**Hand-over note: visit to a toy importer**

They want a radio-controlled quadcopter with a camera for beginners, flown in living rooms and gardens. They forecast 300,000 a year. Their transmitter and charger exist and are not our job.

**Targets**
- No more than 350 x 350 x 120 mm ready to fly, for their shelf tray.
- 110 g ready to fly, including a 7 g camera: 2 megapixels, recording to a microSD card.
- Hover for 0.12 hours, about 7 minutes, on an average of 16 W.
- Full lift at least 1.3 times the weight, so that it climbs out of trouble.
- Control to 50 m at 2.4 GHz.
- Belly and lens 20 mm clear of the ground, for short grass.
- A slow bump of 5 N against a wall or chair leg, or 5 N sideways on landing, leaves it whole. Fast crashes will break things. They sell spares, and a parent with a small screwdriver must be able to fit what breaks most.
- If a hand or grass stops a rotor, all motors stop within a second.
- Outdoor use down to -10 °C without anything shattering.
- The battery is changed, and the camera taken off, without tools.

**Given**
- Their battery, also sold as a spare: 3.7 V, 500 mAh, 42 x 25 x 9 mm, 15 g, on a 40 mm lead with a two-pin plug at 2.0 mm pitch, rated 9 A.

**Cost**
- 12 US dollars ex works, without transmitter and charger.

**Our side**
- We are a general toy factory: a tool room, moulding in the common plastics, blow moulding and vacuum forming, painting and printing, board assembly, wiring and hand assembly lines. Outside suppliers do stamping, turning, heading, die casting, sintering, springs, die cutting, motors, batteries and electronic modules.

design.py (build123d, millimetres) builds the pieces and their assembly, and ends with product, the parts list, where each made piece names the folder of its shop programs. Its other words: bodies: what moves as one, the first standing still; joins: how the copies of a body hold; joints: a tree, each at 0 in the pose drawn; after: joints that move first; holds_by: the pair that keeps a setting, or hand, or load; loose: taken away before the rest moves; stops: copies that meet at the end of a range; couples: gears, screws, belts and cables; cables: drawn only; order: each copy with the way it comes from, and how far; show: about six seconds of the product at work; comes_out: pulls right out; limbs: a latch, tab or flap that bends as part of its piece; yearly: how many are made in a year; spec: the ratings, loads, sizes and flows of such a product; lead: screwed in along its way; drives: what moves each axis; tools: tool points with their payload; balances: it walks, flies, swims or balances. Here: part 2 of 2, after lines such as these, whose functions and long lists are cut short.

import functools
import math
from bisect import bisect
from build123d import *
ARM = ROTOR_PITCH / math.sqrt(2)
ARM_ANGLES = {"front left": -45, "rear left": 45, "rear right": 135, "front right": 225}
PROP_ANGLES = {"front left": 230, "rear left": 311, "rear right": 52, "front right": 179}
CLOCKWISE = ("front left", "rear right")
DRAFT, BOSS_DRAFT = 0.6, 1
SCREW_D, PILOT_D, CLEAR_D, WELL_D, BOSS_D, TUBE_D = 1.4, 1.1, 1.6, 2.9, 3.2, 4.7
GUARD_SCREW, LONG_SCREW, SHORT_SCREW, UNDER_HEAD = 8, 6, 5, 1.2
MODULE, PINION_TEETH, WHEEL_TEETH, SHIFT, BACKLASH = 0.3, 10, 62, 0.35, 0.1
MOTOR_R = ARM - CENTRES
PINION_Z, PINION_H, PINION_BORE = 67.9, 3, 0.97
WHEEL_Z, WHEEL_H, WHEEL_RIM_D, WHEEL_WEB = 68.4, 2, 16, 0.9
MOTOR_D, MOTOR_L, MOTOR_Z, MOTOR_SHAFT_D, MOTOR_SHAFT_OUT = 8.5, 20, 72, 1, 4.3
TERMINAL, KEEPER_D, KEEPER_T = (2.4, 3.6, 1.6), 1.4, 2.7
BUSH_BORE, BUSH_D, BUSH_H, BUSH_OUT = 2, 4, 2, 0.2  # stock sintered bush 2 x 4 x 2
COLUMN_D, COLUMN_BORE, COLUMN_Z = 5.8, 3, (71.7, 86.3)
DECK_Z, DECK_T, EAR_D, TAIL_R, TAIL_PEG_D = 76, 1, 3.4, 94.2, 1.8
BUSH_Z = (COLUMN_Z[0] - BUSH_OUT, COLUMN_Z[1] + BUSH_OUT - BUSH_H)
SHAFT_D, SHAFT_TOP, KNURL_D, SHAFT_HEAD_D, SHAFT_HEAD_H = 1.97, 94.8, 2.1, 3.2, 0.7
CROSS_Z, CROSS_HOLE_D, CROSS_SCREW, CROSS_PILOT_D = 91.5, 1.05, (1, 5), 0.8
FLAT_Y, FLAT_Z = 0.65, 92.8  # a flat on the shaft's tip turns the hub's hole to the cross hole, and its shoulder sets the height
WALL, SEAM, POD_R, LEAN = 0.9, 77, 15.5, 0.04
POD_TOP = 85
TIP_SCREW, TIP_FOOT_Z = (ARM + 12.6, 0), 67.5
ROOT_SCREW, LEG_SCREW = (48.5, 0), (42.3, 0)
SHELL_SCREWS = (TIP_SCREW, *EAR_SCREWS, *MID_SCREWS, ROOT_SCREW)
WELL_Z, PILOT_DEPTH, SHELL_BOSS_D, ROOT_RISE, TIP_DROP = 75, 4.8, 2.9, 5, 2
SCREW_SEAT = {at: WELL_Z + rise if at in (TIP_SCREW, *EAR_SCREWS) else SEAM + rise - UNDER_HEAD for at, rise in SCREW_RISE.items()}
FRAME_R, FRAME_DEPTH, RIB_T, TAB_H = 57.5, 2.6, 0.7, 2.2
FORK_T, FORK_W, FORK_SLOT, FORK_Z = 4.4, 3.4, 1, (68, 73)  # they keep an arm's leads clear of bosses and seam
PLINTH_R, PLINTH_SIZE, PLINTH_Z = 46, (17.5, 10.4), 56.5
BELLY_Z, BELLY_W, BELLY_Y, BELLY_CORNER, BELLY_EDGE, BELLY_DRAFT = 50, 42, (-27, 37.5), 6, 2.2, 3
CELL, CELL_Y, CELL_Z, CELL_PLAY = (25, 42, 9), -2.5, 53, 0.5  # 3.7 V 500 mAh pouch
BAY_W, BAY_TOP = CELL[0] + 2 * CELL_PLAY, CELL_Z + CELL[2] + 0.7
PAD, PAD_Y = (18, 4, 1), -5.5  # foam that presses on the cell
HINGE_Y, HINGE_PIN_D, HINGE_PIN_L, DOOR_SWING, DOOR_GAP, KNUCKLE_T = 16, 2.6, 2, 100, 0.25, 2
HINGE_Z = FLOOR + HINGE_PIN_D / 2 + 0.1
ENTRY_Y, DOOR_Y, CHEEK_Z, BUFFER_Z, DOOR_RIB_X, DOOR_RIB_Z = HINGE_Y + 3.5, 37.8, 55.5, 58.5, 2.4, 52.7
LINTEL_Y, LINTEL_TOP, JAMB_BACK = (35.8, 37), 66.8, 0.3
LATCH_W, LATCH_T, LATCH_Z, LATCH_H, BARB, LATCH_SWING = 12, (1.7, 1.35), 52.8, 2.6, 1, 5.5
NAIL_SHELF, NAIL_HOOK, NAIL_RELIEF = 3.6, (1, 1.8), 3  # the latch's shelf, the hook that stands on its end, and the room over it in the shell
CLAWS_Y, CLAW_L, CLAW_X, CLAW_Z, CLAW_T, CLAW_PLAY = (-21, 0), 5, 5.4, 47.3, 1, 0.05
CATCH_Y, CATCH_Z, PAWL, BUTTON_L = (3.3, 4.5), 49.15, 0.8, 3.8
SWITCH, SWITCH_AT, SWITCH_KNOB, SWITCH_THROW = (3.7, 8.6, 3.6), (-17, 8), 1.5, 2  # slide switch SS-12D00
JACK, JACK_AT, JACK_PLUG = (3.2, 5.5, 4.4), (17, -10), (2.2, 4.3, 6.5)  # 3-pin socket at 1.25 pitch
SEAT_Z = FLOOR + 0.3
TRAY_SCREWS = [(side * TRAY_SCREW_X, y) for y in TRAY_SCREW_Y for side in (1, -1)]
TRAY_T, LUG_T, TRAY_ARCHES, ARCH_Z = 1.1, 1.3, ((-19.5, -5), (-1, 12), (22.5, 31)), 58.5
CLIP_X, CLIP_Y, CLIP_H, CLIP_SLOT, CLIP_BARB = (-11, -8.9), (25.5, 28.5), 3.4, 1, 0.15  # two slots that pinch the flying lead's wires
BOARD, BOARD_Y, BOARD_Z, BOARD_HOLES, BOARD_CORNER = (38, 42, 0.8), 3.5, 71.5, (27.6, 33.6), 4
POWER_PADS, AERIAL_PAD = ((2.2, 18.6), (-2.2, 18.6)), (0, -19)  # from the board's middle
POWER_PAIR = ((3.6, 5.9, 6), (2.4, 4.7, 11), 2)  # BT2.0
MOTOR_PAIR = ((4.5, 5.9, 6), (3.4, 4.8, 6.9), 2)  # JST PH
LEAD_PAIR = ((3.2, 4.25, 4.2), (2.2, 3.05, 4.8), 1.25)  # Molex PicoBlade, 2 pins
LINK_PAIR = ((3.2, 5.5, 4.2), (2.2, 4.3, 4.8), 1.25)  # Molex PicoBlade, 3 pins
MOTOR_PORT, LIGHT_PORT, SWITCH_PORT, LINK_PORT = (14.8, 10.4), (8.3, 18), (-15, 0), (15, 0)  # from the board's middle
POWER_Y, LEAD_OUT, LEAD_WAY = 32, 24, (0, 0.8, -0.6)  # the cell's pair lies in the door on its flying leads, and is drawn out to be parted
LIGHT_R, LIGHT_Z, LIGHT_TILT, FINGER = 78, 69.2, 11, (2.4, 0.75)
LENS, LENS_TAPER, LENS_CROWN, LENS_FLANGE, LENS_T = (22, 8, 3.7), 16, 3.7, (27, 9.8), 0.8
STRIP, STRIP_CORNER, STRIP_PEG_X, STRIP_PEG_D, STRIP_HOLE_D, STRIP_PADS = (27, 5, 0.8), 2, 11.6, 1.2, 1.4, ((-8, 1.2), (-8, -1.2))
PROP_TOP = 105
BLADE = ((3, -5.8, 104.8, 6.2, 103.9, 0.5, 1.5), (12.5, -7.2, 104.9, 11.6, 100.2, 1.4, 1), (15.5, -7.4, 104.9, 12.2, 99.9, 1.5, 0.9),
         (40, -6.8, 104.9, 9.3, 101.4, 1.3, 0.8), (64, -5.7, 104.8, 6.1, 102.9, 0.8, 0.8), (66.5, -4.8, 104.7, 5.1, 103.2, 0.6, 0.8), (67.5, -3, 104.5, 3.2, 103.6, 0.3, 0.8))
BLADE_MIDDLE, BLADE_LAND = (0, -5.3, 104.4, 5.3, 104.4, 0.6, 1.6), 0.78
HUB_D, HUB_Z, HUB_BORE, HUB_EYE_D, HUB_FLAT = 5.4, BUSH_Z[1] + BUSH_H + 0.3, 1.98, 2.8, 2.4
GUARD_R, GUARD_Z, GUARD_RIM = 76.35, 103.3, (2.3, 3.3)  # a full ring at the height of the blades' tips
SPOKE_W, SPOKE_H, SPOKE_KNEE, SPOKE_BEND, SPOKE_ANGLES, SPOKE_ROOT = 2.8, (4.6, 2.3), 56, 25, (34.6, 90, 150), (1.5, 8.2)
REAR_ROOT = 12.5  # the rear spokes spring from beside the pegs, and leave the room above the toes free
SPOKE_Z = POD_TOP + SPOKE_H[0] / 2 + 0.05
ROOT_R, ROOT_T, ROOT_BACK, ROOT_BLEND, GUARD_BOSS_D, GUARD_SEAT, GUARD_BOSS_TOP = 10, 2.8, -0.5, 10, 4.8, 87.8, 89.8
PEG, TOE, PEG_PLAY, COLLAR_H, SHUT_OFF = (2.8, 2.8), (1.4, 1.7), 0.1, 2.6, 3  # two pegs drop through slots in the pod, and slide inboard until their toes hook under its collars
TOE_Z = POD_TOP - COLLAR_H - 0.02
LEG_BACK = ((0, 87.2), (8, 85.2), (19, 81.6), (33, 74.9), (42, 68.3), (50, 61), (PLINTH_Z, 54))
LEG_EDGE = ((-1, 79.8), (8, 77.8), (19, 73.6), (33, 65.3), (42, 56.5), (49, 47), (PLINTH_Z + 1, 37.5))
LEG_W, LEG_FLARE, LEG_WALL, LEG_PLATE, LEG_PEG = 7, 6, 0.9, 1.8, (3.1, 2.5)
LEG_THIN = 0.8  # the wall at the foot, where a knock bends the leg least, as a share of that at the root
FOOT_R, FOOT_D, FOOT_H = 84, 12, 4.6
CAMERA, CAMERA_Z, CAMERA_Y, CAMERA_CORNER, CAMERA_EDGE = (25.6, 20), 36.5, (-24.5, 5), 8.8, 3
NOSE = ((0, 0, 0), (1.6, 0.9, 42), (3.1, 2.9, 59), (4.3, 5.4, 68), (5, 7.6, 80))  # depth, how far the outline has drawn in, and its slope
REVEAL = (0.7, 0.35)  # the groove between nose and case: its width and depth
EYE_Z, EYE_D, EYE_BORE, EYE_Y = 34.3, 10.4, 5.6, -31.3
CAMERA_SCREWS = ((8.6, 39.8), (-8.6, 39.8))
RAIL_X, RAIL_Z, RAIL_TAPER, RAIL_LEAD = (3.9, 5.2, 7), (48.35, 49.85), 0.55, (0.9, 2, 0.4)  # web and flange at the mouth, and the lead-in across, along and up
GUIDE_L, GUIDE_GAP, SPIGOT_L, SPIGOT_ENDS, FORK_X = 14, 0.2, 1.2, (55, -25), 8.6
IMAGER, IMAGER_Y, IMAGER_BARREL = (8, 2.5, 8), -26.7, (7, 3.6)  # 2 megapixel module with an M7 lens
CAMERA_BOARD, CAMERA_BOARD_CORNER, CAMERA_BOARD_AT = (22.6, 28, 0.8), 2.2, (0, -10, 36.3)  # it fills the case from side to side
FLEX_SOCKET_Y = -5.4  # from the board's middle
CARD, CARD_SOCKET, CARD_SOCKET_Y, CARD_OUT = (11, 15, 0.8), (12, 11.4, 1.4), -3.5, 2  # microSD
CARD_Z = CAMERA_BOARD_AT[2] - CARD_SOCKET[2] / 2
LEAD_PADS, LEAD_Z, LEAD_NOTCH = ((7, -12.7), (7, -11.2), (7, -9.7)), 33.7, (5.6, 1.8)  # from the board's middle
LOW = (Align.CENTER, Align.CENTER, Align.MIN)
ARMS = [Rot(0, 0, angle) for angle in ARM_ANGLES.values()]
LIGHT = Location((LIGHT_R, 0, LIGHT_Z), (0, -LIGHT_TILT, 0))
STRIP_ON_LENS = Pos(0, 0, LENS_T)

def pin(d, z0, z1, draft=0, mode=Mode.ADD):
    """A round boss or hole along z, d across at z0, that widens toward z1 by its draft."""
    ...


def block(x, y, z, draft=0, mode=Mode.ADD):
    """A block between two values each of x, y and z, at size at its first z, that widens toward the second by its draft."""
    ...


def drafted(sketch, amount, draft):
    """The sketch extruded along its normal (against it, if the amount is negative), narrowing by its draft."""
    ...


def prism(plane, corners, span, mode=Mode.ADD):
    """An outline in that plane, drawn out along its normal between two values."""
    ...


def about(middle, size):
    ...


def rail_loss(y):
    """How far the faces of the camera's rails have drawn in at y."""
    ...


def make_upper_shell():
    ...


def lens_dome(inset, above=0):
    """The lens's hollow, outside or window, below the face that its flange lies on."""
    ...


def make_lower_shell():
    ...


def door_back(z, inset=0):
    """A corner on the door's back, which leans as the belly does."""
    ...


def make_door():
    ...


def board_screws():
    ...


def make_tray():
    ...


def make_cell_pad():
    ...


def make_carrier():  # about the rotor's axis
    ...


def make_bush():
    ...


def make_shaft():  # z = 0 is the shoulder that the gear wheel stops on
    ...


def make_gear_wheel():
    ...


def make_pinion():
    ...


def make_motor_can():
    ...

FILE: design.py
def make_motor_rotor():
    with BuildPart() as rotor:
        pin(MOTOR_SHAFT_D, -MOTOR_SHAFT_OUT, MOTOR_L - 2.05)
        pin(MOTOR_D - 1.6, 2.1, MOTOR_L - 4.1)
    return rotor.part


def blade_rows(hand):
    """The propeller's sections from tip to tip, as x, the two edges (y, z) from -y to +y, camber and thickness."""
    rows = [(way * x, *sorted([(way * hand * y0, z0), (way * hand * y1, z1)]), camber, thick) for way in (1, -1) for x, y0, z0, y1, z1, camber, thick in BLADE]
    x, y0, z0, y1, z1, camber, thick = BLADE_MIDDLE
    return sorted([*rows, (x, (y0, z0), (y1, z1), camber, thick)])


@functools.cache
def make_propeller(hand=1):
    """hand 1 lifts when it turns clockwise, seen from above; -1 is its mirror image."""
    sections = []
    for x, a, b, camber, thick in blade_rows(hand):
        a, b, land = Vector(x, *a), Vector(x, *b), Vector(0, 0, BLADE_LAND)
        crest = (a + b) / 2 + Vector(0, 0, camber)
        sections.append(Face(Wire([Edge.make_three_point_arc(a, crest, b), Edge.make_line(b, b - land),
                                   Edge.make_three_point_arc(b - land, crest - Vector(0, 0, thick), a - land), Edge.make_line(a - land, a)])))
    with BuildPart() as bore:
        pin(HUB_BORE, HUB_Z, SHAFT_TOP)
        block(about(0, HUB_D), (FLAT_Y + 0.02, HUB_D), (FLAT_Z, PROP_TOP), mode=Mode.SUBTRACT)
    with BuildPart() as propeller:
        loft(sections, ruled=True)
        pin(HUB_D, HUB_Z, PROP_TOP - 1, DRAFT)
        add(bore.part, mode=Mode.SUBTRACT)
        pin(HUB_BORE, HUB_Z + 0.3, HUB_Z, 30, Mode.SUBTRACT)
        pin(HUB_EYE_D, SHAFT_TOP, PROP_TOP + 1, DRAFT, Mode.SUBTRACT)
        add(cross_hole(), mode=Mode.SUBTRACT)
    return propeller.part


def cross_hole(reach=HUB_D):
    with BuildPart() as hole:
        with Locations(Location((0, 0, CROSS_Z), (-90, 0, 0))):
            pin(CROSS_PILOT_D, -HUB_D / 2 - 0.5, HUB_FLAT)
            pin(2.1 * CROSS_SCREW[0], HUB_FLAT, reach, 1)
    return hole.part


def make_propeller_cw():
    return make_propeller(1)


def make_propeller_ccw():
    return make_propeller(-1)


def polar(radius, angle, z=0):
    return Vector(radius * math.cos(math.radians(angle)), radius * math.sin(math.radians(angle)), z)


def spoke_path(root, angle):
    """A spoke runs level from its root, then rises to the rim; all bend at the same distance from the rotor."""
    start, end = Vector(*root), polar(GUARD_R - 0.1, angle)
    way = (end - start).normalized()
    knee = start + way * (math.sqrt(start.dot(way) ** 2 + SPOKE_KNEE**2 - start.length**2) - start.dot(way))
    with BuildLine() as path:
        FilletPolyline(start + Vector(0, 0, SPOKE_Z), knee + Vector(0, 0, SPOKE_Z), end + Vector(0, 0, GUARD_Z - 0.2), radius=SPOKE_BEND)
    return path.wire()


def over_toe(floor):
    """The free room above a peg's toe. The peg and its boss lean away from it, so that the toe needs no slide."""
    lean = lambda z: (ROOT_BACK + (z - TOE_Z) * math.tan(math.radians(SHUT_OFF)), z)
    with BuildPart() as free:
        prism(Plane.XZ, [lean(floor), lean(GUARD_Z), (ROOT_BACK - 3 * TOE[0], GUARD_Z), (ROOT_BACK - 2 * TOE[0], floor)], about(0, GUARD_BOSS_D + 0.2))
    return free.part


@functools.cache
def make_guard():
    screw, roots = (TIP_SCREW[0] - ARM, 0), [(SPOKE_ROOT[0], side * SPOKE_ROOT[1]) for side in (1, -1)]
    rears = [(SPOKE_ROOT[0], side * REAR_ROOT) for side in (1, -1)]
    spokes = [(at, side * angle) for side, root, rear in zip((1, -1), roots, rears) for at, angle in zip((root, root, rear), SPOKE_ANGLES)]
    heel, tip, sole = ROOT_BACK + PEG[0], ROOT_BACK - TOE[0], TOE_Z - TOE[1]
    with BuildPart() as peg:  # its toe has a lead-in
        prism(Plane.XZ, [(ROOT_BACK, POD_TOP), (heel, POD_TOP), (heel - 0.1, sole + 0.6), (heel - 0.7, sole), (tip + 0.3, sole), (tip, sole + 0.3),
                         (tip, TOE_Z - 0.25), (tip + 0.5, TOE_Z), (ROOT_BACK, TOE_Z)], about(0, PEG[1]))
        block(about(0, ROOT_R), about(0, PEG[1]), (POD_TOP, sole), -DRAFT, Mode.INTERSECT)
    with BuildPart() as guard:
        with BuildSketch(Plane.XY.offset(POD_TOP)):
            Circle(ROOT_R)
            Circle(COLUMN_D / 2 + 0.8, mode=Mode.SUBTRACT)
            # The blend from the plate to the screw's boss carries the middle spoke's moment back to the pegs
            Polygon((ROOT_R - 2, -ROOT_BLEND / 2), (screw[0] + 0.7, 0.3 - GUARD_BOSS_D / 2), (screw[0] + 0.7, GUARD_BOSS_D / 2 - 0.3), (ROOT_R - 2, ROOT_BLEND / 2), align=None)
        extrude(amount=ROOT_T)
        for z in (POD_TOP, GUARD_BOSS_TOP):
            with Locations(*roots, *rears, screw):
                pin(GUARD_BOSS_D, SPOKE_Z, z, -2)
        split(bisect_by=Plane.YZ.offset(ROOT_BACK))
        with Locations(*[(0, t) for _, t in roots]):
            add(peg.part)
            add(over_toe(TOE_Z), mode=Mode.SUBTRACT)
        for root, angle in ((screw, 0), *spokes):
            path = spoke_path(root, angle)
            for end, depth in enumerate(SPOKE_H):  # deepest at the root, where a knock bends it most
                with BuildSketch(Plane(path @ end, Vector(0, 0, 1).cross(path % end), path % end)):
                    RectangleRounded(SPOKE_W, depth, 1)
            sweep(path=path, multisection=True)
        with BuildSketch(Plane.XZ):
            with Locations((-GUARD_R, GUARD_Z)):
                RectangleRounded(*GUARD_RIM, 0.9)
        revolve()
        with Locations(screw):
            pin(CLEAR_D, POD_TOP - 1, GUARD_BOSS_TOP, mode=Mode.SUBTRACT)
            pin(WELL_D, GUARD_SEAT, GUARD_BOSS_TOP, 1, Mode.SUBTRACT)
    return guard.part


def leg_body(wall, z0, z1):
    """The leg's rounded back, carried along its curve, with flanks that flare toward the craft; drawn in by a wall that thins toward the foot."""
    back = Edge.make_spline([Vector(r, 0, z) for z, r in LEG_BACK])
    rows = []
    for k in range(12):
        z, inset = z0 + (z1 - z0) * k / 11, wall * (LEG_THIN + (1 - LEG_THIN) * k / 11)
        place = min((j / 400 for j in range(401)), key=lambda j: abs((back @ j).Z - z))
        p, way = back @ place, back % place
        r, half, depth = p.X + (z - p.Z) * way.X / way.Z - inset / way.Z, LEG_W / 2 - inset, 22
        flare = Vector(-1, math.tan(math.radians(LEG_FLARE)))
        shoulders = [Vector(p.X + (z - p.Z) * way.X / way.Z - 2.6 - inset * (1 / way.Z - 1), side * half, z) for side in (1, -1)]
        ends = [q + Vector(flare.X, side * flare.Y) * depth for q, side in zip(shoulders, (1, -1))]
        nose = Edge.make_spline([shoulders[0], (r, 0, z), shoulders[1]], [-flare, Vector(flare.X, -flare.Y)])
        rows.append(Wire([Edge.make_line(ends[0], shoulders[0]), nose, Edge.make_line(shoulders[1], ends[1]), Edge.make_line(ends[1], ends[0])]))
    return Solid.make_loft(rows)


def leg_inboard(shift=0):
    """All that lies on the craft's side of the leg's free edges."""
    with BuildPart() as inboard:
        with BuildSketch(Plane.XZ):
            with BuildLine():
                edge = Spline(*[(r + shift, z) for z, r in LEG_EDGE])
                Polyline(edge @ 1, (0, (edge @ 1).Y), (0, (edge @ 0).Y), edge @ 0)
            make_face()
        extrude(amount=3 * FOOT_D, both=True)
    return inboard.part


@functools.cache
def make_leg():  # in the arm's frame; open toward the craft
    with BuildPart() as foot:
        with BuildSketch(Plane.XZ.shift_origin((FOOT_R, 0, 0))) as half:
            Polygon((0, 0), (FOOT_D / 2 - 0.5, 0), (FOOT_D / 2 + 0.3, FOOT_H / 2), (2.6, FOOT_H + 2), (0, FOOT_H + 2), align=None)
            fillet(half.vertices().sort_by(Axis.X)[-2:], 1.5)
        revolve(axis=Axis((FOOT_R, 0, 0), (0, 0, 1)))
    with BuildPart() as leg:
        add([leg_body(0, 2, PLINTH_Z), foot.part])
        add([leg_inboard(), leg_body(LEG_WALL, -0.5, PLINTH_Z - LEG_PLATE)], mode=Mode.SUBTRACT)
        with Locations(ROOT_SCREW):
            pin(LEG_PEG[0], PLINTH_Z, PLINTH_Z + LEG_PEG[1], -1)
        with Locations(LEG_SCREW):
            pin(CLEAR_D, PLINTH_Z - 2, PLINTH_Z, mode=Mode.SUBTRACT)
    return leg.part


def lens_body(inset):
    with BuildPart() as dome:
        add(lens_dome(inset, 0.9 if inset else 0))
        fillet(dome.edges().group_by(Axis.Z)[0], LENS_CROWN - inset)
    return dome.part


@functools.cache
def make_lens():
    with BuildPart() as lens:
        with BuildSketch():
            SlotOverall(*LENS_FLANGE)
        extrude(amount=LENS_T)
        add(lens_body(0))
        add(lens_body(LENS_T + 0.05), mode=Mode.SUBTRACT)
        with GridLocations(2 * STRIP_PEG_X, 0, 2, 1):
            pin(STRIP_PEG_D, LENS_T, LENS_T + STRIP[2] + 0.5, -3)
    return lens.part


def bare_board(size, corner, holes=(), d=0):
    with BuildPart() as board:
        with BuildSketch():
            RectangleRounded(size[0], size[1], corner)
            if holes:
                with Locations(*holes):
                    Circle(d / 2, mode=Mode.SUBTRACT)
        extrude(amount=size[2])
    return board.part


def make_light_board():
    return bare_board(STRIP, STRIP_CORNER, [(x * STRIP_PEG_X, 0) for x in (1, -1)], STRIP_HOLE_D)


def make_main_board():
    return bare_board(BOARD, BOARD_CORNER, [(x, y - BOARD_Y) for x, y in board_screws()], CLEAR_D)


def make_camera_board():
    return bare_board(CAMERA_BOARD, CAMERA_BOARD_CORNER)


def facing_rear(y):
    """A plane across the camera whose x and y are the craft's x and z; its normal points to the nose."""
    return Plane.XZ.offset(-y)


def case_body(inset):
    with BuildPart() as body:
        with BuildSketch(facing_rear(CAMERA_Y[0])) as mouth:
            with Locations((0, CAMERA_Z)):
                RectangleRounded(CAMERA[0] - 2 * inset, CAMERA[1] - 2 * inset, CAMERA_CORNER - inset)
        add(drafted(mouth.sketch, CAMERA_Y[0] - CAMERA_Y[1] + inset, 1))
        fillet(body.edges().group_by(Axis.Y)[-1], CAMERA_EDGE - inset)
    return body.part


def case_notch():
    """The lead's way out, open toward the nose."""
    with BuildSketch(facing_rear(CAMERA_Y[0] + LEAD_NOTCH[0])) as end:
        with Locations((CAMERA[0] / 2, LEAD_Z)):
            Rectangle(5, LEAD_NOTCH[1])
    return drafted(end.sketch, LEAD_NOTCH[0] + 0.1, -1)[0]


@functools.cache
def make_camera_case():
    mouth, tail = CAMERA_Y
    with BuildPart() as fittings:  # screw bosses, and the ledges and ribs that the board slides between
        with BuildSketch(facing_rear(mouth)) as bosses:
            for x, z in CAMERA_SCREWS:
                SlotArc(Edge.make_line((x, z), (1.6 * x, z + 1.6)), BOSS_D - 0.5)
        with BuildSketch(facing_rear(tail - GUIDE_L)) as guides:
            with Locations((0, CAMERA_BOARD_AT[2] - GUIDE_GAP)), GridLocations(CAMERA[0] - 2, 0, 2, 1):
                Rectangle(5, WALL, align=(Align.CENTER, Align.MAX))
            with Locations(*[(x, CAMERA_BOARD_AT[2] + CAMERA_BOARD[2] + GUIDE_GAP) for x, _ in CAMERA_SCREWS]):
                Rectangle(WALL, 2, align=(Align.CENTER, Align.MIN))
        add([*drafted(bosses.sketch, mouth - tail, -DRAFT), *drafted(guides.sketch, -GUIDE_L, -DRAFT)])
        with Locations(facing_rear(mouth)), Locations(*CAMERA_SCREWS):
            pin(PILOT_D, 0, -PILOT_DEPTH - 1, mode=Mode.SUBTRACT)
    with BuildPart() as room:
        add(case_body(WALL))
        add(fittings.part, mode=Mode.SUBTRACT)
    with BuildPart() as case:
        add(case_body(0))
        with BuildSketch(facing_rear(mouth)):
            with Locations((0, CAMERA_Z)):
                Rectangle(2 * CAMERA[0], 2 * CAMERA[1])
                RectangleRounded(CAMERA[0] - 2 * REVEAL[1], CAMERA[1] - 2 * REVEAL[1], CAMERA_CORNER - REVEAL[1], mode=Mode.SUBTRACT)
        extrude(amount=-REVEAL[0], mode=Mode.SUBTRACT)
        foot, end = CAMERA_Z + 7, CATCH_Y[1]
        for side in (1, -1):  # tapered rails that slide into the belly's claws, with a lead-in at the rear
            sections = []
            for y, inward, up in ((mouth, 0, 0), (end - RAIL_LEAD[1], 0, 0), (end, RAIL_LEAD[0], RAIL_LEAD[2])):
                loss = rail_loss(y)
                inner, web, edge, under, top = RAIL_X[0] - inward, RAIL_X[1] - loss - inward, RAIL_X[2] - loss - inward, RAIL_Z[0] + loss + up, RAIL_Z[1] - loss
                corners = [(inner - 0.1, foot), (web, foot), (web, under), (edge, under), (edge, top), (inner, top)]
                sections.append(Wire.make_polygon([(side * x, y, z) for x, z in corners]))
            add(Solid.make_loft(sections, ruled=True))
            block((side * RAIL_X[0] + side, side * (RAIL_X[2] - 0.1)), (mouth, CLAWS_Y[0] - CLAW_L / 2 - 0.05), (foot, RAIL_Z[0] + 0.3))  # the stop, which also bars the wrong way round
        block(about(0, 2 * RAIL_X[0] - 0.2), CATCH_Y, (foot, CATCH_Z))
        add([room.part, case_notch()], mode=Mode.SUBTRACT)
        with Locations(Location((0, 0, CARD_Z), (-90, 0, 0))):
            block(about(0, CARD[0] + 0.6), about(0, CARD[2] + 0.4), (tail - 2, tail - 0.4), mode=Mode.SUBTRACT)
            block(about(0, CARD[0] + 0.6), about(0, CARD[2] + 0.4), (tail - 0.4, tail + 1), 45, Mode.SUBTRACT)
    return case.part


def nose_body(inset):
    with BuildPart() as body:
        for depth, drawn, slope in NOSE:
            droop, inward = 0.1 * drawn, polar(inset, slope)
            drawn += inward.X
            with BuildSketch(facing_rear(CAMERA_Y[0] - depth + inward.Y)):
                with Locations((0, CAMERA_Z - droop)):
                    RectangleRounded(CAMERA[0] - 2 * drawn, CAMERA[1] - 2 * drawn, CAMERA_CORNER - drawn)
        loft()
    return body.part


def nose_openings():
    """The screws' wells and the lens's opening."""
    with BuildPart() as cuts:
        with Locations(facing_rear(CAMERA_Y[0])):
            with Locations(*CAMERA_SCREWS):
                pin(WELL_D, UNDER_HEAD, 8, 1)
                pin(CLEAR_D, -0.1, 2)
            with Locations((0, EYE_Z)):
                pin(EYE_BORE, CAMERA_Y[0] - EYE_Y - 1.2, 9, 10)
    return cuts.part


@functools.cache
def make_camera_nose():
    mouth = facing_rear(CAMERA_Y[0])
    seat, front = CAMERA_Y[0] - IMAGER_Y, CAMERA_Y[0] - EYE_Y
    with BuildPart() as room:
        add(nose_body(WALL + 0.15))
        with Locations(mouth):
            with Locations(*CAMERA_SCREWS):
                pin(TUBE_D - 0.2, 0, 8, 1, Mode.SUBTRACT)
            with Locations((0, EYE_Z)):
                pin(IMAGER_BARREL[0] + 2 * WALL + 0.1, seat, 8, 1, Mode.SUBTRACT)
        for x, z in CAMERA_SCREWS:
            block((x, 2 * x), (CAMERA_Y[0] - 3, CAMERA_Y[0]), about(z, TUBE_D - 1), mode=Mode.SUBTRACT)
    with BuildPart() as fittings:  # a spigot for the case, cheeks that keep the module level, and forks for the board's front edge
        with BuildSketch(facing_rear(CAMERA_Y[0] + SPIGOT_L)):
            with Locations((0, CAMERA_Z)):
                for inset, mode in ((WALL + 0.07, Mode.ADD), (2 * WALL + 0.15, Mode.SUBTRACT)):
                    RectangleRounded(CAMERA[0] - 2 * inset, CAMERA[1] - 2 * inset, CAMERA_CORNER - inset, mode=mode)
            for side in (1, -1):
                x, z = CAMERA[0] / 2 - CAMERA_CORNER, CAMERA[1] / 2 - CAMERA_CORNER
                high, low = (Vector(x, CAMERA_Z + math.copysign(z, angle)) + polar(CAMERA[0], angle) for angle in SPIGOT_ENDS)
                Polygon(*[(side * u, v) for u, v in ((x, CAMERA_Z - z), (low.X, low.Y), (high.X, high.Y), (x, CAMERA_Z + z))][::side], align=None, mode=Mode.SUBTRACT)
        extrude(amount=SPIGOT_L + 3)
        edge, level = CAMERA_BOARD_AT[1] - CAMERA_BOARD[1] / 2, CAMERA_BOARD_AT[2] + CAMERA_BOARD[2] / 2
        for side in (1, -1):
            with Locations(mouth):
                block(about(side * (IMAGER[0] / 2 + 0.55), 1), about(EYE_Z, IMAGER[2] - 2), (0.5, front), DRAFT)
                block(about(side * FORK_X, 1), about(level, CAMERA_BOARD[2] + 2.1), (-SPIGOT_L - 0.3, front), DRAFT)
            block(about(side * FORK_X, 2), (edge - 0.05, 0), about(level, CAMERA_BOARD[2] + 0.1), mode=Mode.SUBTRACT)
    with BuildPart() as within:
        add(nose_body(WALL / 2))
        block(about(0, CAMERA[0]), (CAMERA_Y[0] - WALL / 2, 0), about(CAMERA_Z, CAMERA[1]))
        add(fittings.part, mode=Mode.INTERSECT)
    with BuildPart() as nose:
        add(nose_body(0))
        with Locations(mouth), Locations((0, EYE_Z)):
            pin(EYE_D - 0.6, front - 0.7, 2, 8)
            pin(EYE_D - 2.4, front, front - 1, 15)
        add(room.part, mode=Mode.SUBTRACT)
        add(within.part)
        add(nose_openings(), mode=Mode.SUBTRACT)
        with Locations(mouth), Locations((0, EYE_Z)):
            pin(IMAGER_BARREL[0] + 0.1, seat - 0.1, seat + IMAGER_BARREL[1], mode=Mode.SUBTRACT)
    return nose.part


def make_imager():
    with BuildPart() as imager:
        block(about(0, IMAGER[0]), about(0, IMAGER[2]), (-IMAGER[1], 0))
        pin(IMAGER_BARREL[0], 0, IMAGER_BARREL[1])
        chamfer(imager.edges().sort_by(Axis.Z)[-1], 0.3)
        with Locations((0, 0, IMAGER_BARREL[1] - 2.5)):
            Sphere(3)
    return imager.part


def make_card_socket():
    with BuildPart() as socket:
        Box(*CARD_SOCKET)
        block(about(0, CARD[0] - 0.02), (CAMERA_Y[1] + CARD_OUT - CARD[1] - CARD_SOCKET_Y, CARD_SOCKET[1]), about(0, CARD[2]), mode=Mode.SUBTRACT)
    return socket.part


def make_card():
    with BuildPart() as card:
        with BuildSketch():
            RectangleRounded(CARD[0], CARD[1], 0.8)
        extrude(amount=CARD[2] / 2, both=True)
    return card.part


def make_cell():
    with BuildPart() as cell:
        Box(*CELL, align=LOW)
        fillet(cell.edges().filter_by(Axis.Y), 1.5)
    return cell.part


def socket_body(size, plug, depth):
    """A socket whose mouth, on z = 0, looks down; two bevelled corners key its plug."""
    with BuildPart() as socket:
        Box(*size, align=LOW)
        add(plug_body((plug[0] - 0.02, plug[1] - 0.02, depth)), mode=Mode.SUBTRACT)
    return socket.part


def plug_body(size):
    with BuildPart() as plug:
        Box(*size, align=LOW)
        chamfer(plug.edges().filter_by(Axis.Z).group_by(Axis.X)[-1], 0.5)
    return plug.part


def socket_of(pair):
    return socket_body(pair[0], pair[1], pair[0][2] - 1)


def make_power_socket():
    return socket_of(POWER_PAIR)


def make_power_plug():
    return plug_body(POWER_PAIR[1])


def make_motor_socket():
    return socket_of(MOTOR_PAIR)


def make_motor_plug():
    return plug_body(MOTOR_PAIR[1])


def make_lead_socket():
    return socket_of(LEAD_PAIR)


def make_lead_plug():
    return plug_body(LEAD_PAIR[1])


def make_link_socket():
    return socket_of(LINK_PAIR)


def make_link_plug():
    return plug_body(LINK_PAIR[1])


def make_camera_socket():
    return socket_body(JACK, JACK_PLUG, JACK[2] - 1)


def make_camera_plug():
    return plug_body(JACK_PLUG)


def make_switch():
    with BuildPart() as switch:
        Box(*SWITCH, align=LOW)
        block(about(0, SWITCH_KNOB + 0.1), about(0, SWITCH_KNOB + SWITCH_THROW), (0, 0.5), mode=Mode.SUBTRACT)
        block(about(0, SWITCH_KNOB + 1.1), about(0, SWITCH_KNOB + 2 * SWITCH_THROW + 1), (0.5, 2), mode=Mode.SUBTRACT)
        with GridLocations(0, 2.5, 1, 3):
            pin(0.6, SWITCH[2], SWITCH[2] + 2.5)
    return switch.part


def make_switch_knob():
    with BuildPart() as knob:
        block(about(0, SWITCH_KNOB), about(0, SWITCH_KNOB), (-3, 0.55))
        block(about(0, SWITCH_KNOB + 1), about(0, SWITCH_KNOB + SWITCH_THROW + 0.5), (0.55, 1.95))
    return knob.part


def make_screw(d, length):
    with BuildPart() as screw:
        with BuildSketch(Plane.XZ):
            Polygon((0, -length), (0.1 * d, -length), (d / 2, 0.8 * d - length), (d / 2, 0), (0.95 * d, 0), (0.95 * d, 0.48 * d), (0.66 * d, 0.83 * d), (0, 0.83 * d), align=None)
        revolve()
        with BuildSketch(Plane.XY.offset(0.35 * d)):
            Rectangle(d, 0.25 * d)
            Rectangle(0.25 * d, d)
        extrude(amount=d, mode=Mode.SUBTRACT)
    return screw.part


PODS = [arm * Pos(ARM, 0) for arm in ARMS]
ROTORS = {name: Pos(pod.position) * Rot(0, 0, PROP_ANGLES[name]) for name, pod in zip(ARM_ANGLES, PODS)}
MOTORS = [arm * Pos(MOTOR_R, 0, MOTOR_Z) for arm in ARMS]
RATIO = WHEEL_TEETH / PINION_TEETH
MESH = [Rot(0, 0, 180 / PINION_TEETH + RATIO * (ARM_ANGLES[name] + 180 - PROP_ANGLES[name])) for name in ARM_ANGLES]
UPWARD = Rot(180, 0, 0)
JACK_PLUG_Z = SEAT_Z + JACK[2] - 1 - JACK_PLUG[2]
MOTOR_WIRE, THIN_WIRE, CELL_WIRE, LOOM_Z = 0.8, 0.6, 1.3, 85
CORNERS = [(1, -1), (1, 1), (-1, 1), (-1, -1)]  # the board's corner nearest each arm
MOTOR_PORTS = [((x * MOTOR_PORT[0], y * MOTOR_PORT[1]), 90 - 90 * y) for x, y in CORNERS]  # place and turn
LEAD_PORTS = [*(((x * LIGHT_PORT[0], y * LIGHT_PORT[1]), 90 * x) for x, y in CORNERS), (SWITCH_PORT, 0)]
POWER_Z = DOOR_RIB_Z + POWER_PAIR[0][0] / 2
POWER_MOUTH = Location((0, POWER_Y, POWER_Z), (0, 90, 0))

# The drive, in V, A, ohm, N m and s. A branch is shunt, MOSFET, plug and leads; cell, protection board, flying lead and main switch are common to all four
VOLTS, BRANCH_OHMS, COMMON_OHMS = 3.7, 0.085, 0.08
MOTOR_NM_PER_AMP, MOTOR_OHMS, IDLE_AMPS, GEAR_EFFICIENCY = 0.00058, 0.37, 0.15, 0.92
RATED_AMPS, PEAK_AMPS, TRIP_EMF, TRIP_SECONDS = 2, 3, 0.5, 0.5  # the controller's settings
RATED_TORQUE, PEAK_TORQUE = (round((amps - IDLE_AMPS) * MOTOR_NM_PER_AMP * RATIO * GEAR_EFFICIENCY, 4) for amps in (RATED_AMPS, PEAK_AMPS))
FULL_RPM = round((VOLTS - RATED_AMPS * (MOTOR_OHMS + BRANCH_OHMS + 4 * COMMON_OHMS)) / (MOTOR_NM_PER_AMP * RATIO) * 30 / math.pi, -2)
IDLE_RPM = round((VOLTS - IDLE_AMPS * MOTOR_OHMS) / MOTOR_NM_PER_AMP * 30 / math.pi, -3)

def wire(d, colour, *corners, on="frame", end="frame"):
    """A lead that runs straight from corner to corner, and bends there at a little over three diameters."""
    corners = [Vector(c) for c in corners]
    ways = [(b - a).normalized() for a, b in zip(corners, corners[1:])]
    stops = [(corners[0], ways[0])]
    for corner, into, out in zip(corners[1:], ways, ways[1:]):
        reach = 3.3 * d * math.tan(math.radians(into.get_angle(out)) / 2)
        stops += [(corner - into * reach, into), (corner + out * reach, out)]
    stops.append((corners[-1], ways[-1]))
    return {"d": d, "finish": f"{colour} plastic", "through": [[on if k < len(stops) - 1 else end, [round(v, 2) for v in p], [round(v, 3) for v in way]] for k, (p, way) in enumerate(stops)]}


def mouth(pair, at, turn=0):
    """The place of a socket that stands on the main board."""
    return Location((at[0], BOARD_Y + at[1], BOARD_Z + BOARD[2] + pair[0][2]), (0, 0, turn)) * UPWARD


def mated(pair):
    """From a socket to its plug, pushed home."""
    return Pos(0, 0, pair[0][2] - 1 - pair[1][2])


def drop(pair, port, way):
    """The last two corners of a lead, down into one way of a plug on the main board."""
    end = (mouth(pair, *port) * mated(pair) * Pos(0, way * pair[2], 0)).position
    return (end.X, end.Y, LOOM_Z), end


def arm_wires(k, name):
    """Motor and light leads of one arm, through their forks to their plugs at the nearest corner of the main board."""
    arm, hand = ARMS[k], CORNERS[k][0] * CORNERS[k][1]
    place = lambda r, t, z: (arm * Pos(r, hand * t, z)).position
    fork = lambda t, z: [place(r, t, z) for r in (FRAME_R + 3, LEG_SCREW[0])]
    top, down = MOTOR_Z + MOTOR_L + 1.1, MOTOR_R - 5.3
    for way, colour in zip((-0.5, 0.5), ("red", "blue") if name in CLOCKWISE else ("white", "black")):
        yield wire(MOTOR_WIRE, colour, place(MOTOR_R - TERMINAL[0] / 2, way, top), place(down, way, top), place(down, way, SEAM + 4.5), place(LIGHT_R + 6, way - 3.3, SEAM + 1),
                   *fork(-FORK_T, FORK_Z[0] + 2.5 + way), *drop(MOTOR_PAIR, MOTOR_PORTS[k], way))
    for (u, v), way, colour in zip(STRIP_PADS, (-0.5, 0.5), ("red", "black")):
        start, above = ((arm * LIGHT * STRIP_ON_LENS * Pos(u, v, STRIP[2] + h)).position for h in (0, 4))
        yield wire(THIN_WIRE, colour, start, above, *fork(FORK_T, FORK_Z[0] + 2.5 + way), *drop(LEAD_PAIR, LEAD_PORTS[k], way))


def belly_wires():
    turn, rear = BAY_W / 2 - 2.5, CELL_Y + CELL[1] / 2
    plug_end, socket_end = mated(POWER_PAIR).position.Z, POWER_PAIR[0][2]
    # The cell's lead is about 40 long. The board's flying lead, 70, bends slack from its solder to the tray's clip, and loops from there to the socket
    low, loop, out = BAY_TOP + TRAY_T + CELL_WIRE / 2 + 0.05, BOARD_Z + 2, BUFFER_Z + 1.5
    for side, (x, y), slot, colour in zip((1, -1), POWER_PADS, CLIP_X, ("red", "black")):
        pin_y, high = POWER_Y + side * POWER_PAIR[2] / 2, BAY_TOP + 0.4
        yield wire(CELL_WIRE, colour, (9 + side, rear, out), (9 + side, rear + 2.5, out), (9 + side, pin_y - 1.5, high), (-turn, pin_y - 1, high), (-turn, pin_y, POWER_Z), (plug_end, pin_y, POWER_Z),
                   on="cell", end="plug")
        y += BOARD_Y
        to_clip = [(slot, y - 1.7, low), (x, y, low)] if side > 0 else [(slot, y, low), (x, y, low + 3.2)]
        yield wire(CELL_WIRE, colour, (socket_end, pin_y, POWER_Z), (turn, pin_y, POWER_Z), (turn, pin_y, loop), (slot, pin_y + 1.4, loop), (slot, pin_y + 1.4, low), *to_clip, (x, y, BOARD_Z), on="lead")
    # The leads of switch and camera socket come up beside the board, and are plugged in from above
    beside = lambda x, y, to: [(x, y, BAY_TOP), (1.45 * x, y, BOARD_Z - 3), (1.45 * x, to[0][1], LOOM_Z), *to]
    for along, way in ((0, 0.5), (2.5, -0.5)):  # the switch's middle and rear pins: it is on with its knob to the rear
        x, y = SWITCH_AT[0], SWITCH_AT[1] + along
        yield wire(THIN_WIRE, "white", (x, y, SEAT_Z + SWITCH[2] + 2.5), *beside(x, y, drop(LEAD_PAIR, LEAD_PORTS[-1], way)))
    for way, (u, v), colour in zip((-1, 0, 1), LEAD_PADS, ("red", "yellow", "black")):
        x, y = JACK_AT[0], JACK_AT[1] + way * LINK_PAIR[2]
        yield wire(THIN_WIRE, colour, (x, y, SEAT_Z + JACK[2]), *beside(x, y, drop(LINK_PAIR, (LINK_PORT,), way)))
        v += CAMERA_BOARD_AT[1]
        yield wire(THIN_WIRE, colour, (u, v, CAMERA_BOARD_AT[2]), (u, v, LEAD_Z), (x + 1.5, v, LEAD_Z), (x + 3.5, v + 4, LEAD_Z + 5), (x, y, JACK_PLUG_Z - 6), (x, y, JACK_PLUG_Z))
    x, y = AERIAL_PAD[0], BOARD_Y + AERIAL_PAD[1]
    yield wire(THIN_WIRE, "white", (x, y, BOARD_Z + BOARD[2]), (x, y, 87), (x, y - 17, 84))  # quarter-wave aerial, 31 long
    # The camera module's flat cable is 34 long: it is locked into its socket on the bench, and folds over it as the nose goes on
    back, top, socket = IMAGER_Y + IMAGER[1], CAMERA_BOARD_AT[2] + CAMERA_BOARD[2], CAMERA_BOARD_AT[1] + FLEX_SOCKET_Y
    yield wire(0.2, "orange", *[(0, y, top + z) for y, z in ((back, 0.8), (back + 0.9, 0.8), (back + 0.9, 6), (socket + 2, 6), (socket + 2, 4), (back + 2.2, 4), (back + 2.2, 0.6), (socket - 3, 0.6), (socket - 2, 0))])


def copies(name, count):
    return [f"{name}-{k + 1}" for k in range(count)]


def step(put, way=(0, 0, 1), travel=40):
    return {"put": [put] if isinstance(put, str) else put, "from": list(way), "travel": travel}


def drive_steps(k):
    """One drive is built aside: bushes and motor into the carrier, then the shaft with its wheel from below. It is lowered in by the shaft's tip, with the carrier resting on the wheel."""
    return [{"group": f"motor {k}", "steps": [{"put": [f"Motor can-{k}", f"Motor rotor-{k}"]}, step(f"Pinion-{k}", DOWN, 10)]},
            {"group": f"shaft {k}", "steps": [{"put": [f"Rotor shaft-{k}"]}, step(f"Gear wheel-{k}")]},
            {"group": f"drive {k}", "steps": [{"put": [f"Carrier-{k}"]}, step(f"Bush-{2 * k - 1}", DOWN, 10), step(f"Bush-{2 * k}", travel=10), step(f"@motor {k}"), step(f"@shaft {k}", DOWN)]},
            step(f"@drive {k}")]


if __name__ == "__main__":
    lens, strip, carrier, bush, guard, leg = make_lens(), make_light_board(), make_carrier(), make_bush(), make_guard(), make_leg()
    can, armature, pinion, wheel, shaft = make_motor_can(), make_motor_rotor(), make_pinion(), make_gear_wheel(), make_shaft()
    long_screw, short_screw, cross_screw = make_screw(SCREW_D, LONG_SCREW), make_screw(SCREW_D, SHORT_SCREW), make_screw(*CROSS_SCREW)
    guard_screw = make_screw(SCREW_D, GUARD_SCREW)
    motor_socket, motor_plug, lead_socket, lead_plug = make_motor_socket(), make_motor_plug(), make_lead_socket(), make_lead_plug()
    assembly = Compound(children=[
        Location() * make_lower_shell(),  # Lower shell-1
        Location() * make_upper_shell(),  # Upper shell-1
        Location() * make_door(),  # Battery door-1
        Location() * make_tray(),  # Board tray-1
        Location((0, CELL_Y, CELL_Z)) * make_cell(),  # Cell-1
        Location((0, PAD_Y, BAY_TOP - PAD[2])) * make_cell_pad(),  # Cell pad-1
        Location((0, BOARD_Y, BOARD_Z)) * make_main_board(),  # Main board-1
        POWER_MOUTH * make_power_socket(),  # Power socket-1
        POWER_MOUTH * mated(POWER_PAIR) * make_power_plug(),  # Power plug-1
        *[mouth(MOTOR_PAIR, *port) * motor_socket for port in MOTOR_PORTS],  # Motor socket
        *[mouth(MOTOR_PAIR, *port) * mated(MOTOR_PAIR) * motor_plug for port in MOTOR_PORTS],  # Motor plug
        *[mouth(LEAD_PAIR, *port) * lead_socket for port in LEAD_PORTS],  # Lead socket
        *[mouth(LEAD_PAIR, *port) * mated(LEAD_PAIR) * lead_plug for port in LEAD_PORTS],  # Lead plug
        mouth(LINK_PAIR, LINK_PORT) * make_link_socket(),  # Link socket-1
        mouth(LINK_PAIR, LINK_PORT) * mated(LINK_PAIR) * make_link_plug(),  # Link plug-1
        Location((*SWITCH_AT, SEAT_Z)) * make_switch(),  # Switch-1
        Location((SWITCH_AT[0], SWITCH_AT[1] - SWITCH_THROW / 2, SEAT_Z)) * make_switch_knob(),  # Switch knob-1
        Location((*JACK_AT, SEAT_Z)) * make_camera_socket(),  # Camera socket-1
        Location((*JACK_AT, JACK_PLUG_Z)) * make_camera_plug(),  # Camera plug-1
        *[ARMS[k] * LIGHT * lens for k in (0, 3)],  # Front lens
        *[ARMS[k] * LIGHT * lens for k in (1, 2)],  # Rear lens
        *[arm * LIGHT * STRIP_ON_LENS * strip for arm in ARMS],  # Light board
        *[pod * carrier for pod in PODS],  # Carrier
        *[pod * Pos(0, 0, z) * bush for pod in PODS for z in BUSH_Z],  # Bush
        *[motor * can for motor in MOTORS],  # Motor can
        *[motor * armature for motor in MOTORS],  # Motor rotor
        *[motor * Pos(0, 0, PINION_Z - MOTOR_Z) * turn * pinion for motor, turn in zip(MOTORS, MESH)],  # Pinion
        *[rotor * Pos(0, 0, WHEEL_Z) * wheel for rotor in ROTORS.values()],  # Gear wheel
        *[rotor * Pos(0, 0, WHEEL_Z) * shaft for rotor in ROTORS.values()],  # Rotor shaft
        *[rotor * make_propeller_cw() for name, rotor in ROTORS.items() if name in CLOCKWISE],  # Propeller CW
        *[rotor * make_propeller_ccw() for name, rotor in ROTORS.items() if name not in CLOCKWISE],  # Propeller CCW
        *[rotor * Location((0, HUB_FLAT, CROSS_Z), (-90, 0, 0)) * cross_screw for rotor in ROTORS.values()],  # Propeller screw
        *[pod * guard for pod in PODS],  # Guard
        *[arm * leg for arm in ARMS],  # Leg
        *[arm * Pos(*at, seat) * UPWARD * long_screw for arm in ARMS for at, seat in SCREW_SEAT.items()],  # Shell screw
        *[arm * Pos(*TIP_SCREW, GUARD_SEAT) * guard_screw for arm in ARMS],  # Guard screw
        *[arm * Pos(*LEG_SCREW, PLINTH_Z - LEG_PLATE) * UPWARD * long_screw for arm in ARMS],  # Leg screw
        *[Pos(*at, BAY_TOP + LUG_T) * short_screw for at in TRAY_SCREWS],  # Tray screw
        *[Pos(*at, BOARD_Z + BOARD[2]) * short_screw for at in board_screws()],  # Board screw
        Location() * make_camera_case(),  # Camera case-1
        Location() * make_camera_nose(),  # Camera nose-1
        Location(CAMERA_BOARD_AT) * make_camera_board(),  # Camera board-1
        Location((0, IMAGER_Y, EYE_Z), (90, 0, 0)) * make_imager(),  # Camera module-1
        Location((0, CARD_SOCKET_Y, CARD_Z)) * make_card_socket(),  # Card socket-1
        Location((0, CAMERA_Y[1] + CARD_OUT - CARD[1] / 2, CARD_Z)) * make_card(),  # Memory card-1
        *[Location((x, CAMERA_Y[0] - UNDER_HEAD, z), (90, 0, 0)) * short_screw for x, z in CAMERA_SCREWS],  # Camera screw
    ])

DOWN, AHEAD = (0, 0, -1), (0, -1, 0)
NUMBERED = list(enumerate(ARM_ANGLES, 1))
PROPELLERS = ["Propeller CW-1", "Propeller CCW-1", "Propeller CW-2", "Propeller CCW-2"]
LENSES = ["Front lens-1", "Rear lens-1", "Rear lens-2", "Front lens-2"]
MOTOR = f"coreless DC motor {MOTOR_D} x {MOTOR_L}, {VOLTS} V {RATED_AMPS} A, {MOTOR_OHMS} ohm, {IDLE_RPM:.0f} rpm unloaded, shaft 1 with knurled end, suppressed by a 4.7 nF capacitor from each brush to the can"
SLIDE_SWITCH = "slide switch SS-12D00, 0.5 A"
WHITE = "#f2f2f4 plastic"
OPEN, PLUG_OUT = {"latch": LATCH_SWING, "door": DOOR_SWING}, 8
MATED = [(f"{kind} plug-{k}", f"{kind} socket-{k}") for kind, count in (("Motor", 4), ("Lead", 5), ("Link", 1)) for k in range(1, count + 1)]
SPIN = {f"{name} rotor": -1 if name in CLOCKWISE else 1 for name in ARM_ANGLES}

product = {
    "name": "Camera quadcopter",
    "yearly": 300000,
    "pieces": {
        **{name: {"folder": name.lower().replace(" ", "_"), "material": "ABS", "finish": WHITE} for name in ("Battery door", "Board tray", "Camera case", "Camera nose")},
        **{name: {"folder": name.lower().replace(" ", "_"), "material": "PP", "finish": WHITE} for name in ("Lower shell", "Upper shell", "Propeller CW", "Propeller CCW", "Guard", "Leg")},
        "Cell pad": {"folder": "cell_pad", "material": "foam", "finish": "black foam"},
        "Carrier": {"folder": "carrier", "material": "PA6", "finish": WHITE},
        "Gear wheel": {"folder": "gear_wheel", "material": "acetal (POM)", "finish": "#ece8dc plastic"},
        "Pinion": {"folder": "pinion", "material": "PA6", "finish": "#ece8dc plastic"},
        "Bush": {"bought": f"oil-impregnated sintered bronze bush {BUSH_BORE} x {BUSH_D} x {BUSH_H}", "material": "sintered bronze", "finish": "bronze", "grams": 0.13},
        "Rotor shaft": {"folder": "rotor_shaft", "material": "bolt steel 23MnB4", "finish": "blackened steel"},
        "Front lens": {"folder": "lens", "material": "PS", "finish": "#f07830 plastic"},
        "Rear lens": {"folder": "lens", "material": "PS", "finish": "#10956a plastic"},
        "Main board": {"folder": "main_board", "material": "FR4", "finish": "#c8281c plastic"},
        "Light board": {"folder": "light_board", "material": "FR4", "finish": "white plastic"},
        "Camera board": {"folder": "camera_board", "material": "FR4", "finish": "green plastic"},
        "Motor can": {"bought": MOTOR, "material": "steel", "finish": "nickel", "grams": 3.9},
        "Motor rotor": {"bought": MOTOR, "material": "steel", "finish": "steel", "grams": 0.8},
        "Cell": {"bought": "lithium-polymer cell 902540, 3.7 V 500 mAh 25C, with protection board and thermistor", "finish": "aluminium", "grams": 15},
        "Power socket": {"bought": "socket BT2.0 on the board's flying lead, 2 pins at 2.0, 9 A, 15 A peak", "material": "PA6", "finish": "white plastic", "grams": 0.15},
        "Power plug": {"bought": "plug BT2.0 on the cell's lead, 9 A, 15 A peak", "material": "PA6", "finish": "white plastic", "grams": 0.1},
        **{name: {"bought": kind, "material": "PA6", "finish": "white plastic", "grams": grams} for name, kind, grams in (
            ("Motor socket", "board socket JST B2B-PH-K, 2 pins at 2.0, 2 A", 0.13), ("Motor plug", "wire plug JST PHR-2, 2 A", 0.1),
            ("Lead socket", "board socket Molex PicoBlade 53047-0210, 2 pins at 1.25, 1 A", 0.05), ("Lead plug", "wire plug Molex PicoBlade 51021-0200, 1 A", 0.03),
            ("Link socket", "board socket Molex PicoBlade 53047-0310, 3 pins at 1.25, 1 A", 0.07), ("Link plug", "wire plug Molex PicoBlade 51021-0300, 1 A", 0.04))},
        "Camera socket": {"bought": "wire socket, 3 pins at 1.25", "material": "PA6", "finish": "white plastic", "grams": 0.1},
        "Camera plug": {"bought": "wire plug, 3 pins at 1.25", "material": "PA6", "finish": "white plastic", "grams": 0.05},
        "Switch": {"bought": SLIDE_SWITCH, "material": "steel", "finish": "zinc steel", "grams": 0.25},
        "Switch knob": {"bought": SLIDE_SWITCH, "material": "PA6", "finish": "black plastic", "grams": 0.03},
        "Camera module": {"bought": "camera module 2 megapixel with M7 lens and 34 mm flat cable, 3.3 V 0.15 W", "material": "PC", "finish": "black plastic", "grams": 0.5},
        "Card socket": {"bought": "microSD socket Molex 104031-0811", "material": "steel", "finish": "nickel", "grams": 0.3},
        "Memory card": {"bought": "microSD card 2 GB", "material": "PC", "finish": "black plastic", "grams": 0.25},
        **{name: {"bought": f"TAPPING {SCREW_D}x{LONG_SCREW}", "finish": "blackened steel"} for name in ("Shell screw", "Leg screw")},
        "Guard screw": {"bought": f"TAPPING {SCREW_D}x{GUARD_SCREW}", "finish": "blackened steel"},
        **{name: {"bought": f"TAPPING {SCREW_D}x{SHORT_SCREW}", "finish": "blackened steel"} for name in ("Tray screw", "Board screw", "Camera screw")},
        "Propeller screw": {"bought": "TAPPING {}x{}".format(*CROSS_SCREW), "finish": "blackened steel"},
    },
    "bodies": {
        "frame": ["Lower shell-1"],
        **{f"{name} propeller": [PROPELLERS[k - 1], f"Rotor shaft-{k}", f"Gear wheel-{k}", f"Propeller screw-{k}"] for k, name in NUMBERED},
        **{f"{name} armature": [f"Motor rotor-{k}", f"Pinion-{k}"] for k, name in NUMBERED},
        "door": ["Battery door-1"],
        "cell": ["Cell-1"],
        "lead": ["Power socket-1"],
        "plug": ["Power plug-1"],
        "knob": ["Switch knob-1"],
    },
    "joins": [
        *[[f"Bush-{j}", f"Carrier-{k}", "press"] for k, _ in NUMBERED for j in (2 * k - 1, 2 * k)],
        *[[f"{a}-{k}", f"{b}-{k}", "press"] for k, _ in NUMBERED for a, b in (("Motor can", "Carrier"), ("Motor rotor", "Pinion"), ("Rotor shaft", "Gear wheel"))],
        *[[*pair, "press"] for pair in (*MATED, ("Camera plug-1", "Camera socket-1"), ("Memory card-1", "Card socket-1"))],  # held by their sockets' spring contacts and pulled out by hand
        *[[socket, "Main board-1", "solder"] for _, socket in MATED], ["Card socket-1", "Camera board-1", "solder"],
        ["Camera module-1", "Camera nose-1", "glue"], ["Cell pad-1", "Board tray-1", "glue"],
        ["Camera case-1", "Lower shell-1", "snap"],
    ],
    "joints": [
        *[{"name": f"{name} rotor", "type": "hinge", "on": "frame", "moves": f"{name} propeller", "at": list(pod.position + (0, 0, DECK_Z)), "axis": [0, 0, 1]} for name, pod in zip(ARM_ANGLES, PODS)],
        *[{"name": f"{name} motor", "type": "hinge", "on": "frame", "moves": f"{name} armature", "at": list(motor.position), "axis": [0, 0, 1]} for name, motor in zip(ARM_ANGLES, MOTORS)],
        {"name": "door", "type": "hinge", "on": "frame", "moves": "door", "at": [0, HINGE_Y, HINGE_Z], "axis": [-1, 0, 0], "range": [0, DOOR_SWING], "after": {"latch": LATCH_SWING},
         "holds_by": ["Battery door-1", "Lower shell-1"]},  # shut, the latch's barb holds it on the lintel; open, it hangs free
        {"name": "lead", "type": "slide", "on": "frame", "moves": "lead", "at": list(POWER_MOUTH.position), "axis": list(LEAD_WAY), "range": [0, LEAD_OUT], "loose": True,
         "after": OPEN},  # the mated pair only lies in the door, on its flying leads, and is drawn out of the hatch by hand
        {"name": "plug", "type": "slide", "on": "lead", "moves": "plug", "at": list(POWER_MOUTH.position), "axis": [-1, 0, 0], "range": [0, PLUG_OUT], "comes_out": True,
         "after": {**OPEN, "lead": LEAD_OUT}, "holds_by": ["Power plug-1", "Power socket-1"]},
        {"name": "cell", "type": "slide", "on": "frame", "moves": "cell", "at": [0, CELL_Y, CELL_Z], "axis": [0, 1, 0], "range": [0, BELLY_Y[1] - BELLY_Y[0]], "comes_out": True,
         "after": {**OPEN, "lead": LEAD_OUT, "plug": PLUG_OUT}, "holds_by": ["Cell pad-1", "Cell-1"]},
        {"name": "power", "type": "slide", "on": "frame", "moves": "knob", "at": [*SWITCH_AT, SEAT_Z], "axis": [0, 1, 0], "range": [0, SWITCH_THROW], "holds_by": ["Switch knob-1", "Switch-1"]},
    ],
    "limbs": [{"name": "latch", "of": "Battery door-1", "box": [[-LATCH_W / 2 - 0.5, LINTEL_Y[0], LATCH_Z], [LATCH_W / 2 + 0.5, DOOR_Y + NAIL_SHELF + 2, BOARD_Z]],
               "at": [0, *door_back(LATCH_Z, LATCH_T[0] / 2)], "axis": [-1, 0, 0], "range": [0, LATCH_SWING]}],
    "stops": [{"joint": "door", "at": at, "between": ["Battery door-1", "Lower shell-1"]} for at in (0, DOOR_SWING)]
    + [{"joint": "power", "at": at, "between": ["Switch knob-1", "Switch-1"]} for at in (0, SWITCH_THROW)],
    "couples": [{"follows": f"{name} motor", "drive": f"{name} rotor", "ratio": -RATIO, "between": [f"Pinion-{k}", f"Gear wheel-{k}"]} for k, name in NUMBERED],
    "drives": [{"joint": f"{name} rotor", "by": [f"Motor can-{k}", f"Motor rotor-{k}"], "rated": RATED_TORQUE, "peak": PEAK_TORQUE, "speed": 6 * FULL_RPM} for k, name in NUMBERED],
    "tools": [{"on": "Camera nose-1", "at": [0, EYE_Y, EYE_Z], "payload_kg": 0.007}],
    "balances": True,
    # Rails: VBAT, 3.7 V from the cell through the flying lead on J1, which the tray's clip grips, about 5 A at hover and 8.4 A at full throttle. The slide switch on J2 only works the gates of Q6, Q7 and Q8.
    #        VMOT, 3.7 V from VBAT through Q6 and Q8 in parallel (35 A each): the motors. Off, no motor runs, even if its own MOSFET has failed.
    #        VSW, 3.7 V from VBAT through Q7 and a 1 A resettable fuse, 0.55 A at most: converter and lights.
    #        +4V5 from VSW through the step-up converter, 0.25 A, and +3V0 from it through a regulator, 0.06 A: controller, gyro and radio.
    # Motors: sockets M1 to M4 between VMOT and the MOSFETs Q1 to Q4 (60 A, 5 milliohm, with flyback diodes), by two leads along each arm. Full throttle is capped at 3.06 V a branch:
    #         2 A, 5700 rpm and 0.46 N a rotor, 1.3 times the weight in all, which the cell still gives at 3.7 V after all losses. Hover takes 1.5 A a winding.
    #         Each motor is bought with a capacitor from each brush to its can, and has 10 nF across its socket.
    # Cut-out: the controller samples each 20 milliohm shunt in the middle of its on-pulse (48 kHz), through an amplifier on VMOT (U6 to U9, 0.4 V/A) and a filter of 0.33 microseconds, and so reads the winding's current I at any duty.
    #         By taking back duty it holds each winding to PEAK_AMPS, after TRIP_SECONDS to RATED_AMPS, and the cell to 9 A; the craft flies on. It works out the back EMF, duty x volts - I x (MOTOR_OHMS + BRANCH_OHMS),
    #         and stops all four motors, until the throttle is closed, when for TRIP_SECONDS that of one is under TRIP_EMF of duty x volts: a free rotor has 0.6 or more, and a caught one trips from 20% duty (1 A) up.
    #         With Q1 to Q4 off, Q9 to Q12 then short the windings across M1 to M4 as a brake. No motor runs below 25% duty. No encoders or stop button. The cell is charged outside the craft, and its protection board is the main fuse.
    # Lights: sockets J3 to J6 between VSW and Q5, 24 mA each, by two leads along each arm. Aerial: J8.
    # Camera: socket J7 (+4V5 through a 0.35 A resettable fuse, trigger, ground) to the belly socket; its own regulator makes 3.3 V.
    "cables": [*(lead for k, name in enumerate(ARM_ANGLES) for lead in arm_wires(k, name)), *belly_wires()],
    "order": [
        {"put": ["Lower shell-1"]},
        step(LENSES),
        *[step(f"Light board-{k}", (arm * LIGHT).z_axis.direction) for k, arm in enumerate(ARMS, 1)],
        step(["Switch-1", "Switch knob-1"]), step("Camera socket-1"),
        {"put": ["Battery door-1"], "path": [[0, ENTRY_Y - HINGE_Y, 0], [0, 0, -25]]},
        {"group": "tray", "steps": [{"put": ["Board tray-1"]}, step("Cell pad-1", DOWN, 20)]},
        step("Cell-1"), step("@tray"), step(copies("Tray screw", len(TRAY_SCREWS))),
        {"group": "board", "steps": [{"put": ["Main board-1"]}, step([socket for _, socket in MATED], travel=10)]},
        {"group": "pair", "steps": [{"put": ["Power socket-1"]}, step("Power plug-1", (-1, 0, 0), 10)]}, step("@pair"),
        step("@board"), step(copies("Board screw", 4)),  # the flying lead is then pressed into the tray's clip, which lies clear behind the board
        *[one for k, _ in NUMBERED for one in drive_steps(k)],
        step([plug for plug, _ in MATED], travel=20),
        step("Upper shell-1"), step(copies("Shell screw", 4 * len(SHELL_SCREWS)), DOWN),
        step(copies("Leg", 4), DOWN, 20), step(copies("Leg screw", 4), DOWN, 60),
        *[{"put": [f"Guard-{k}"], "path": [list(arm.x_axis.direction * TOE[0]), [0, 0, 40]]} for k, arm in enumerate(ARMS, 1)], step(copies("Guard screw", 4)),
        step(PROPELLERS), *[step(f"Propeller screw-{k}", rotor.y_axis.direction, 15) for k, rotor in enumerate(ROTORS.values(), 1)],
        {"group": "recorder", "steps": [{"put": ["Camera board-1"]}, step("Card socket-1", DOWN, 10)]},
        {"group": "eye", "steps": [{"put": ["Camera nose-1"]}, step("Camera module-1", (0, 1, 0), 15)]},
        # The module's flat cable is locked into its socket while board and nose still lie side by side
        {"group": "camera", "steps": [{"put": ["Camera case-1"]}, step("@recorder", AHEAD), step("@eye", AHEAD, 15), step(copies("Camera screw", 2), AHEAD, 15), step("Memory card-1", (0, 1, 0), 20)]},
        step("@camera", AHEAD, 60), step("Camera plug-1", DOWN, 30),
    ],
    "show": [
        {"move": {"power": SWITCH_THROW}, "seconds": 0.5},
        {"light": True, "seconds": 0.5},
        {"move": {joint: way * 360 for joint, way in SPIN.items()}, "seconds": 1.5},
        {"move": {joint: way * 2880 for joint, way in SPIN.items()}, "seconds": 3.5, "steady": True},
    ],
    "spec": {"size": [315, 315, 105], "grams": 142, "volts": VOLTS, "watts": 19.5, "run_hours": 0.095},
}
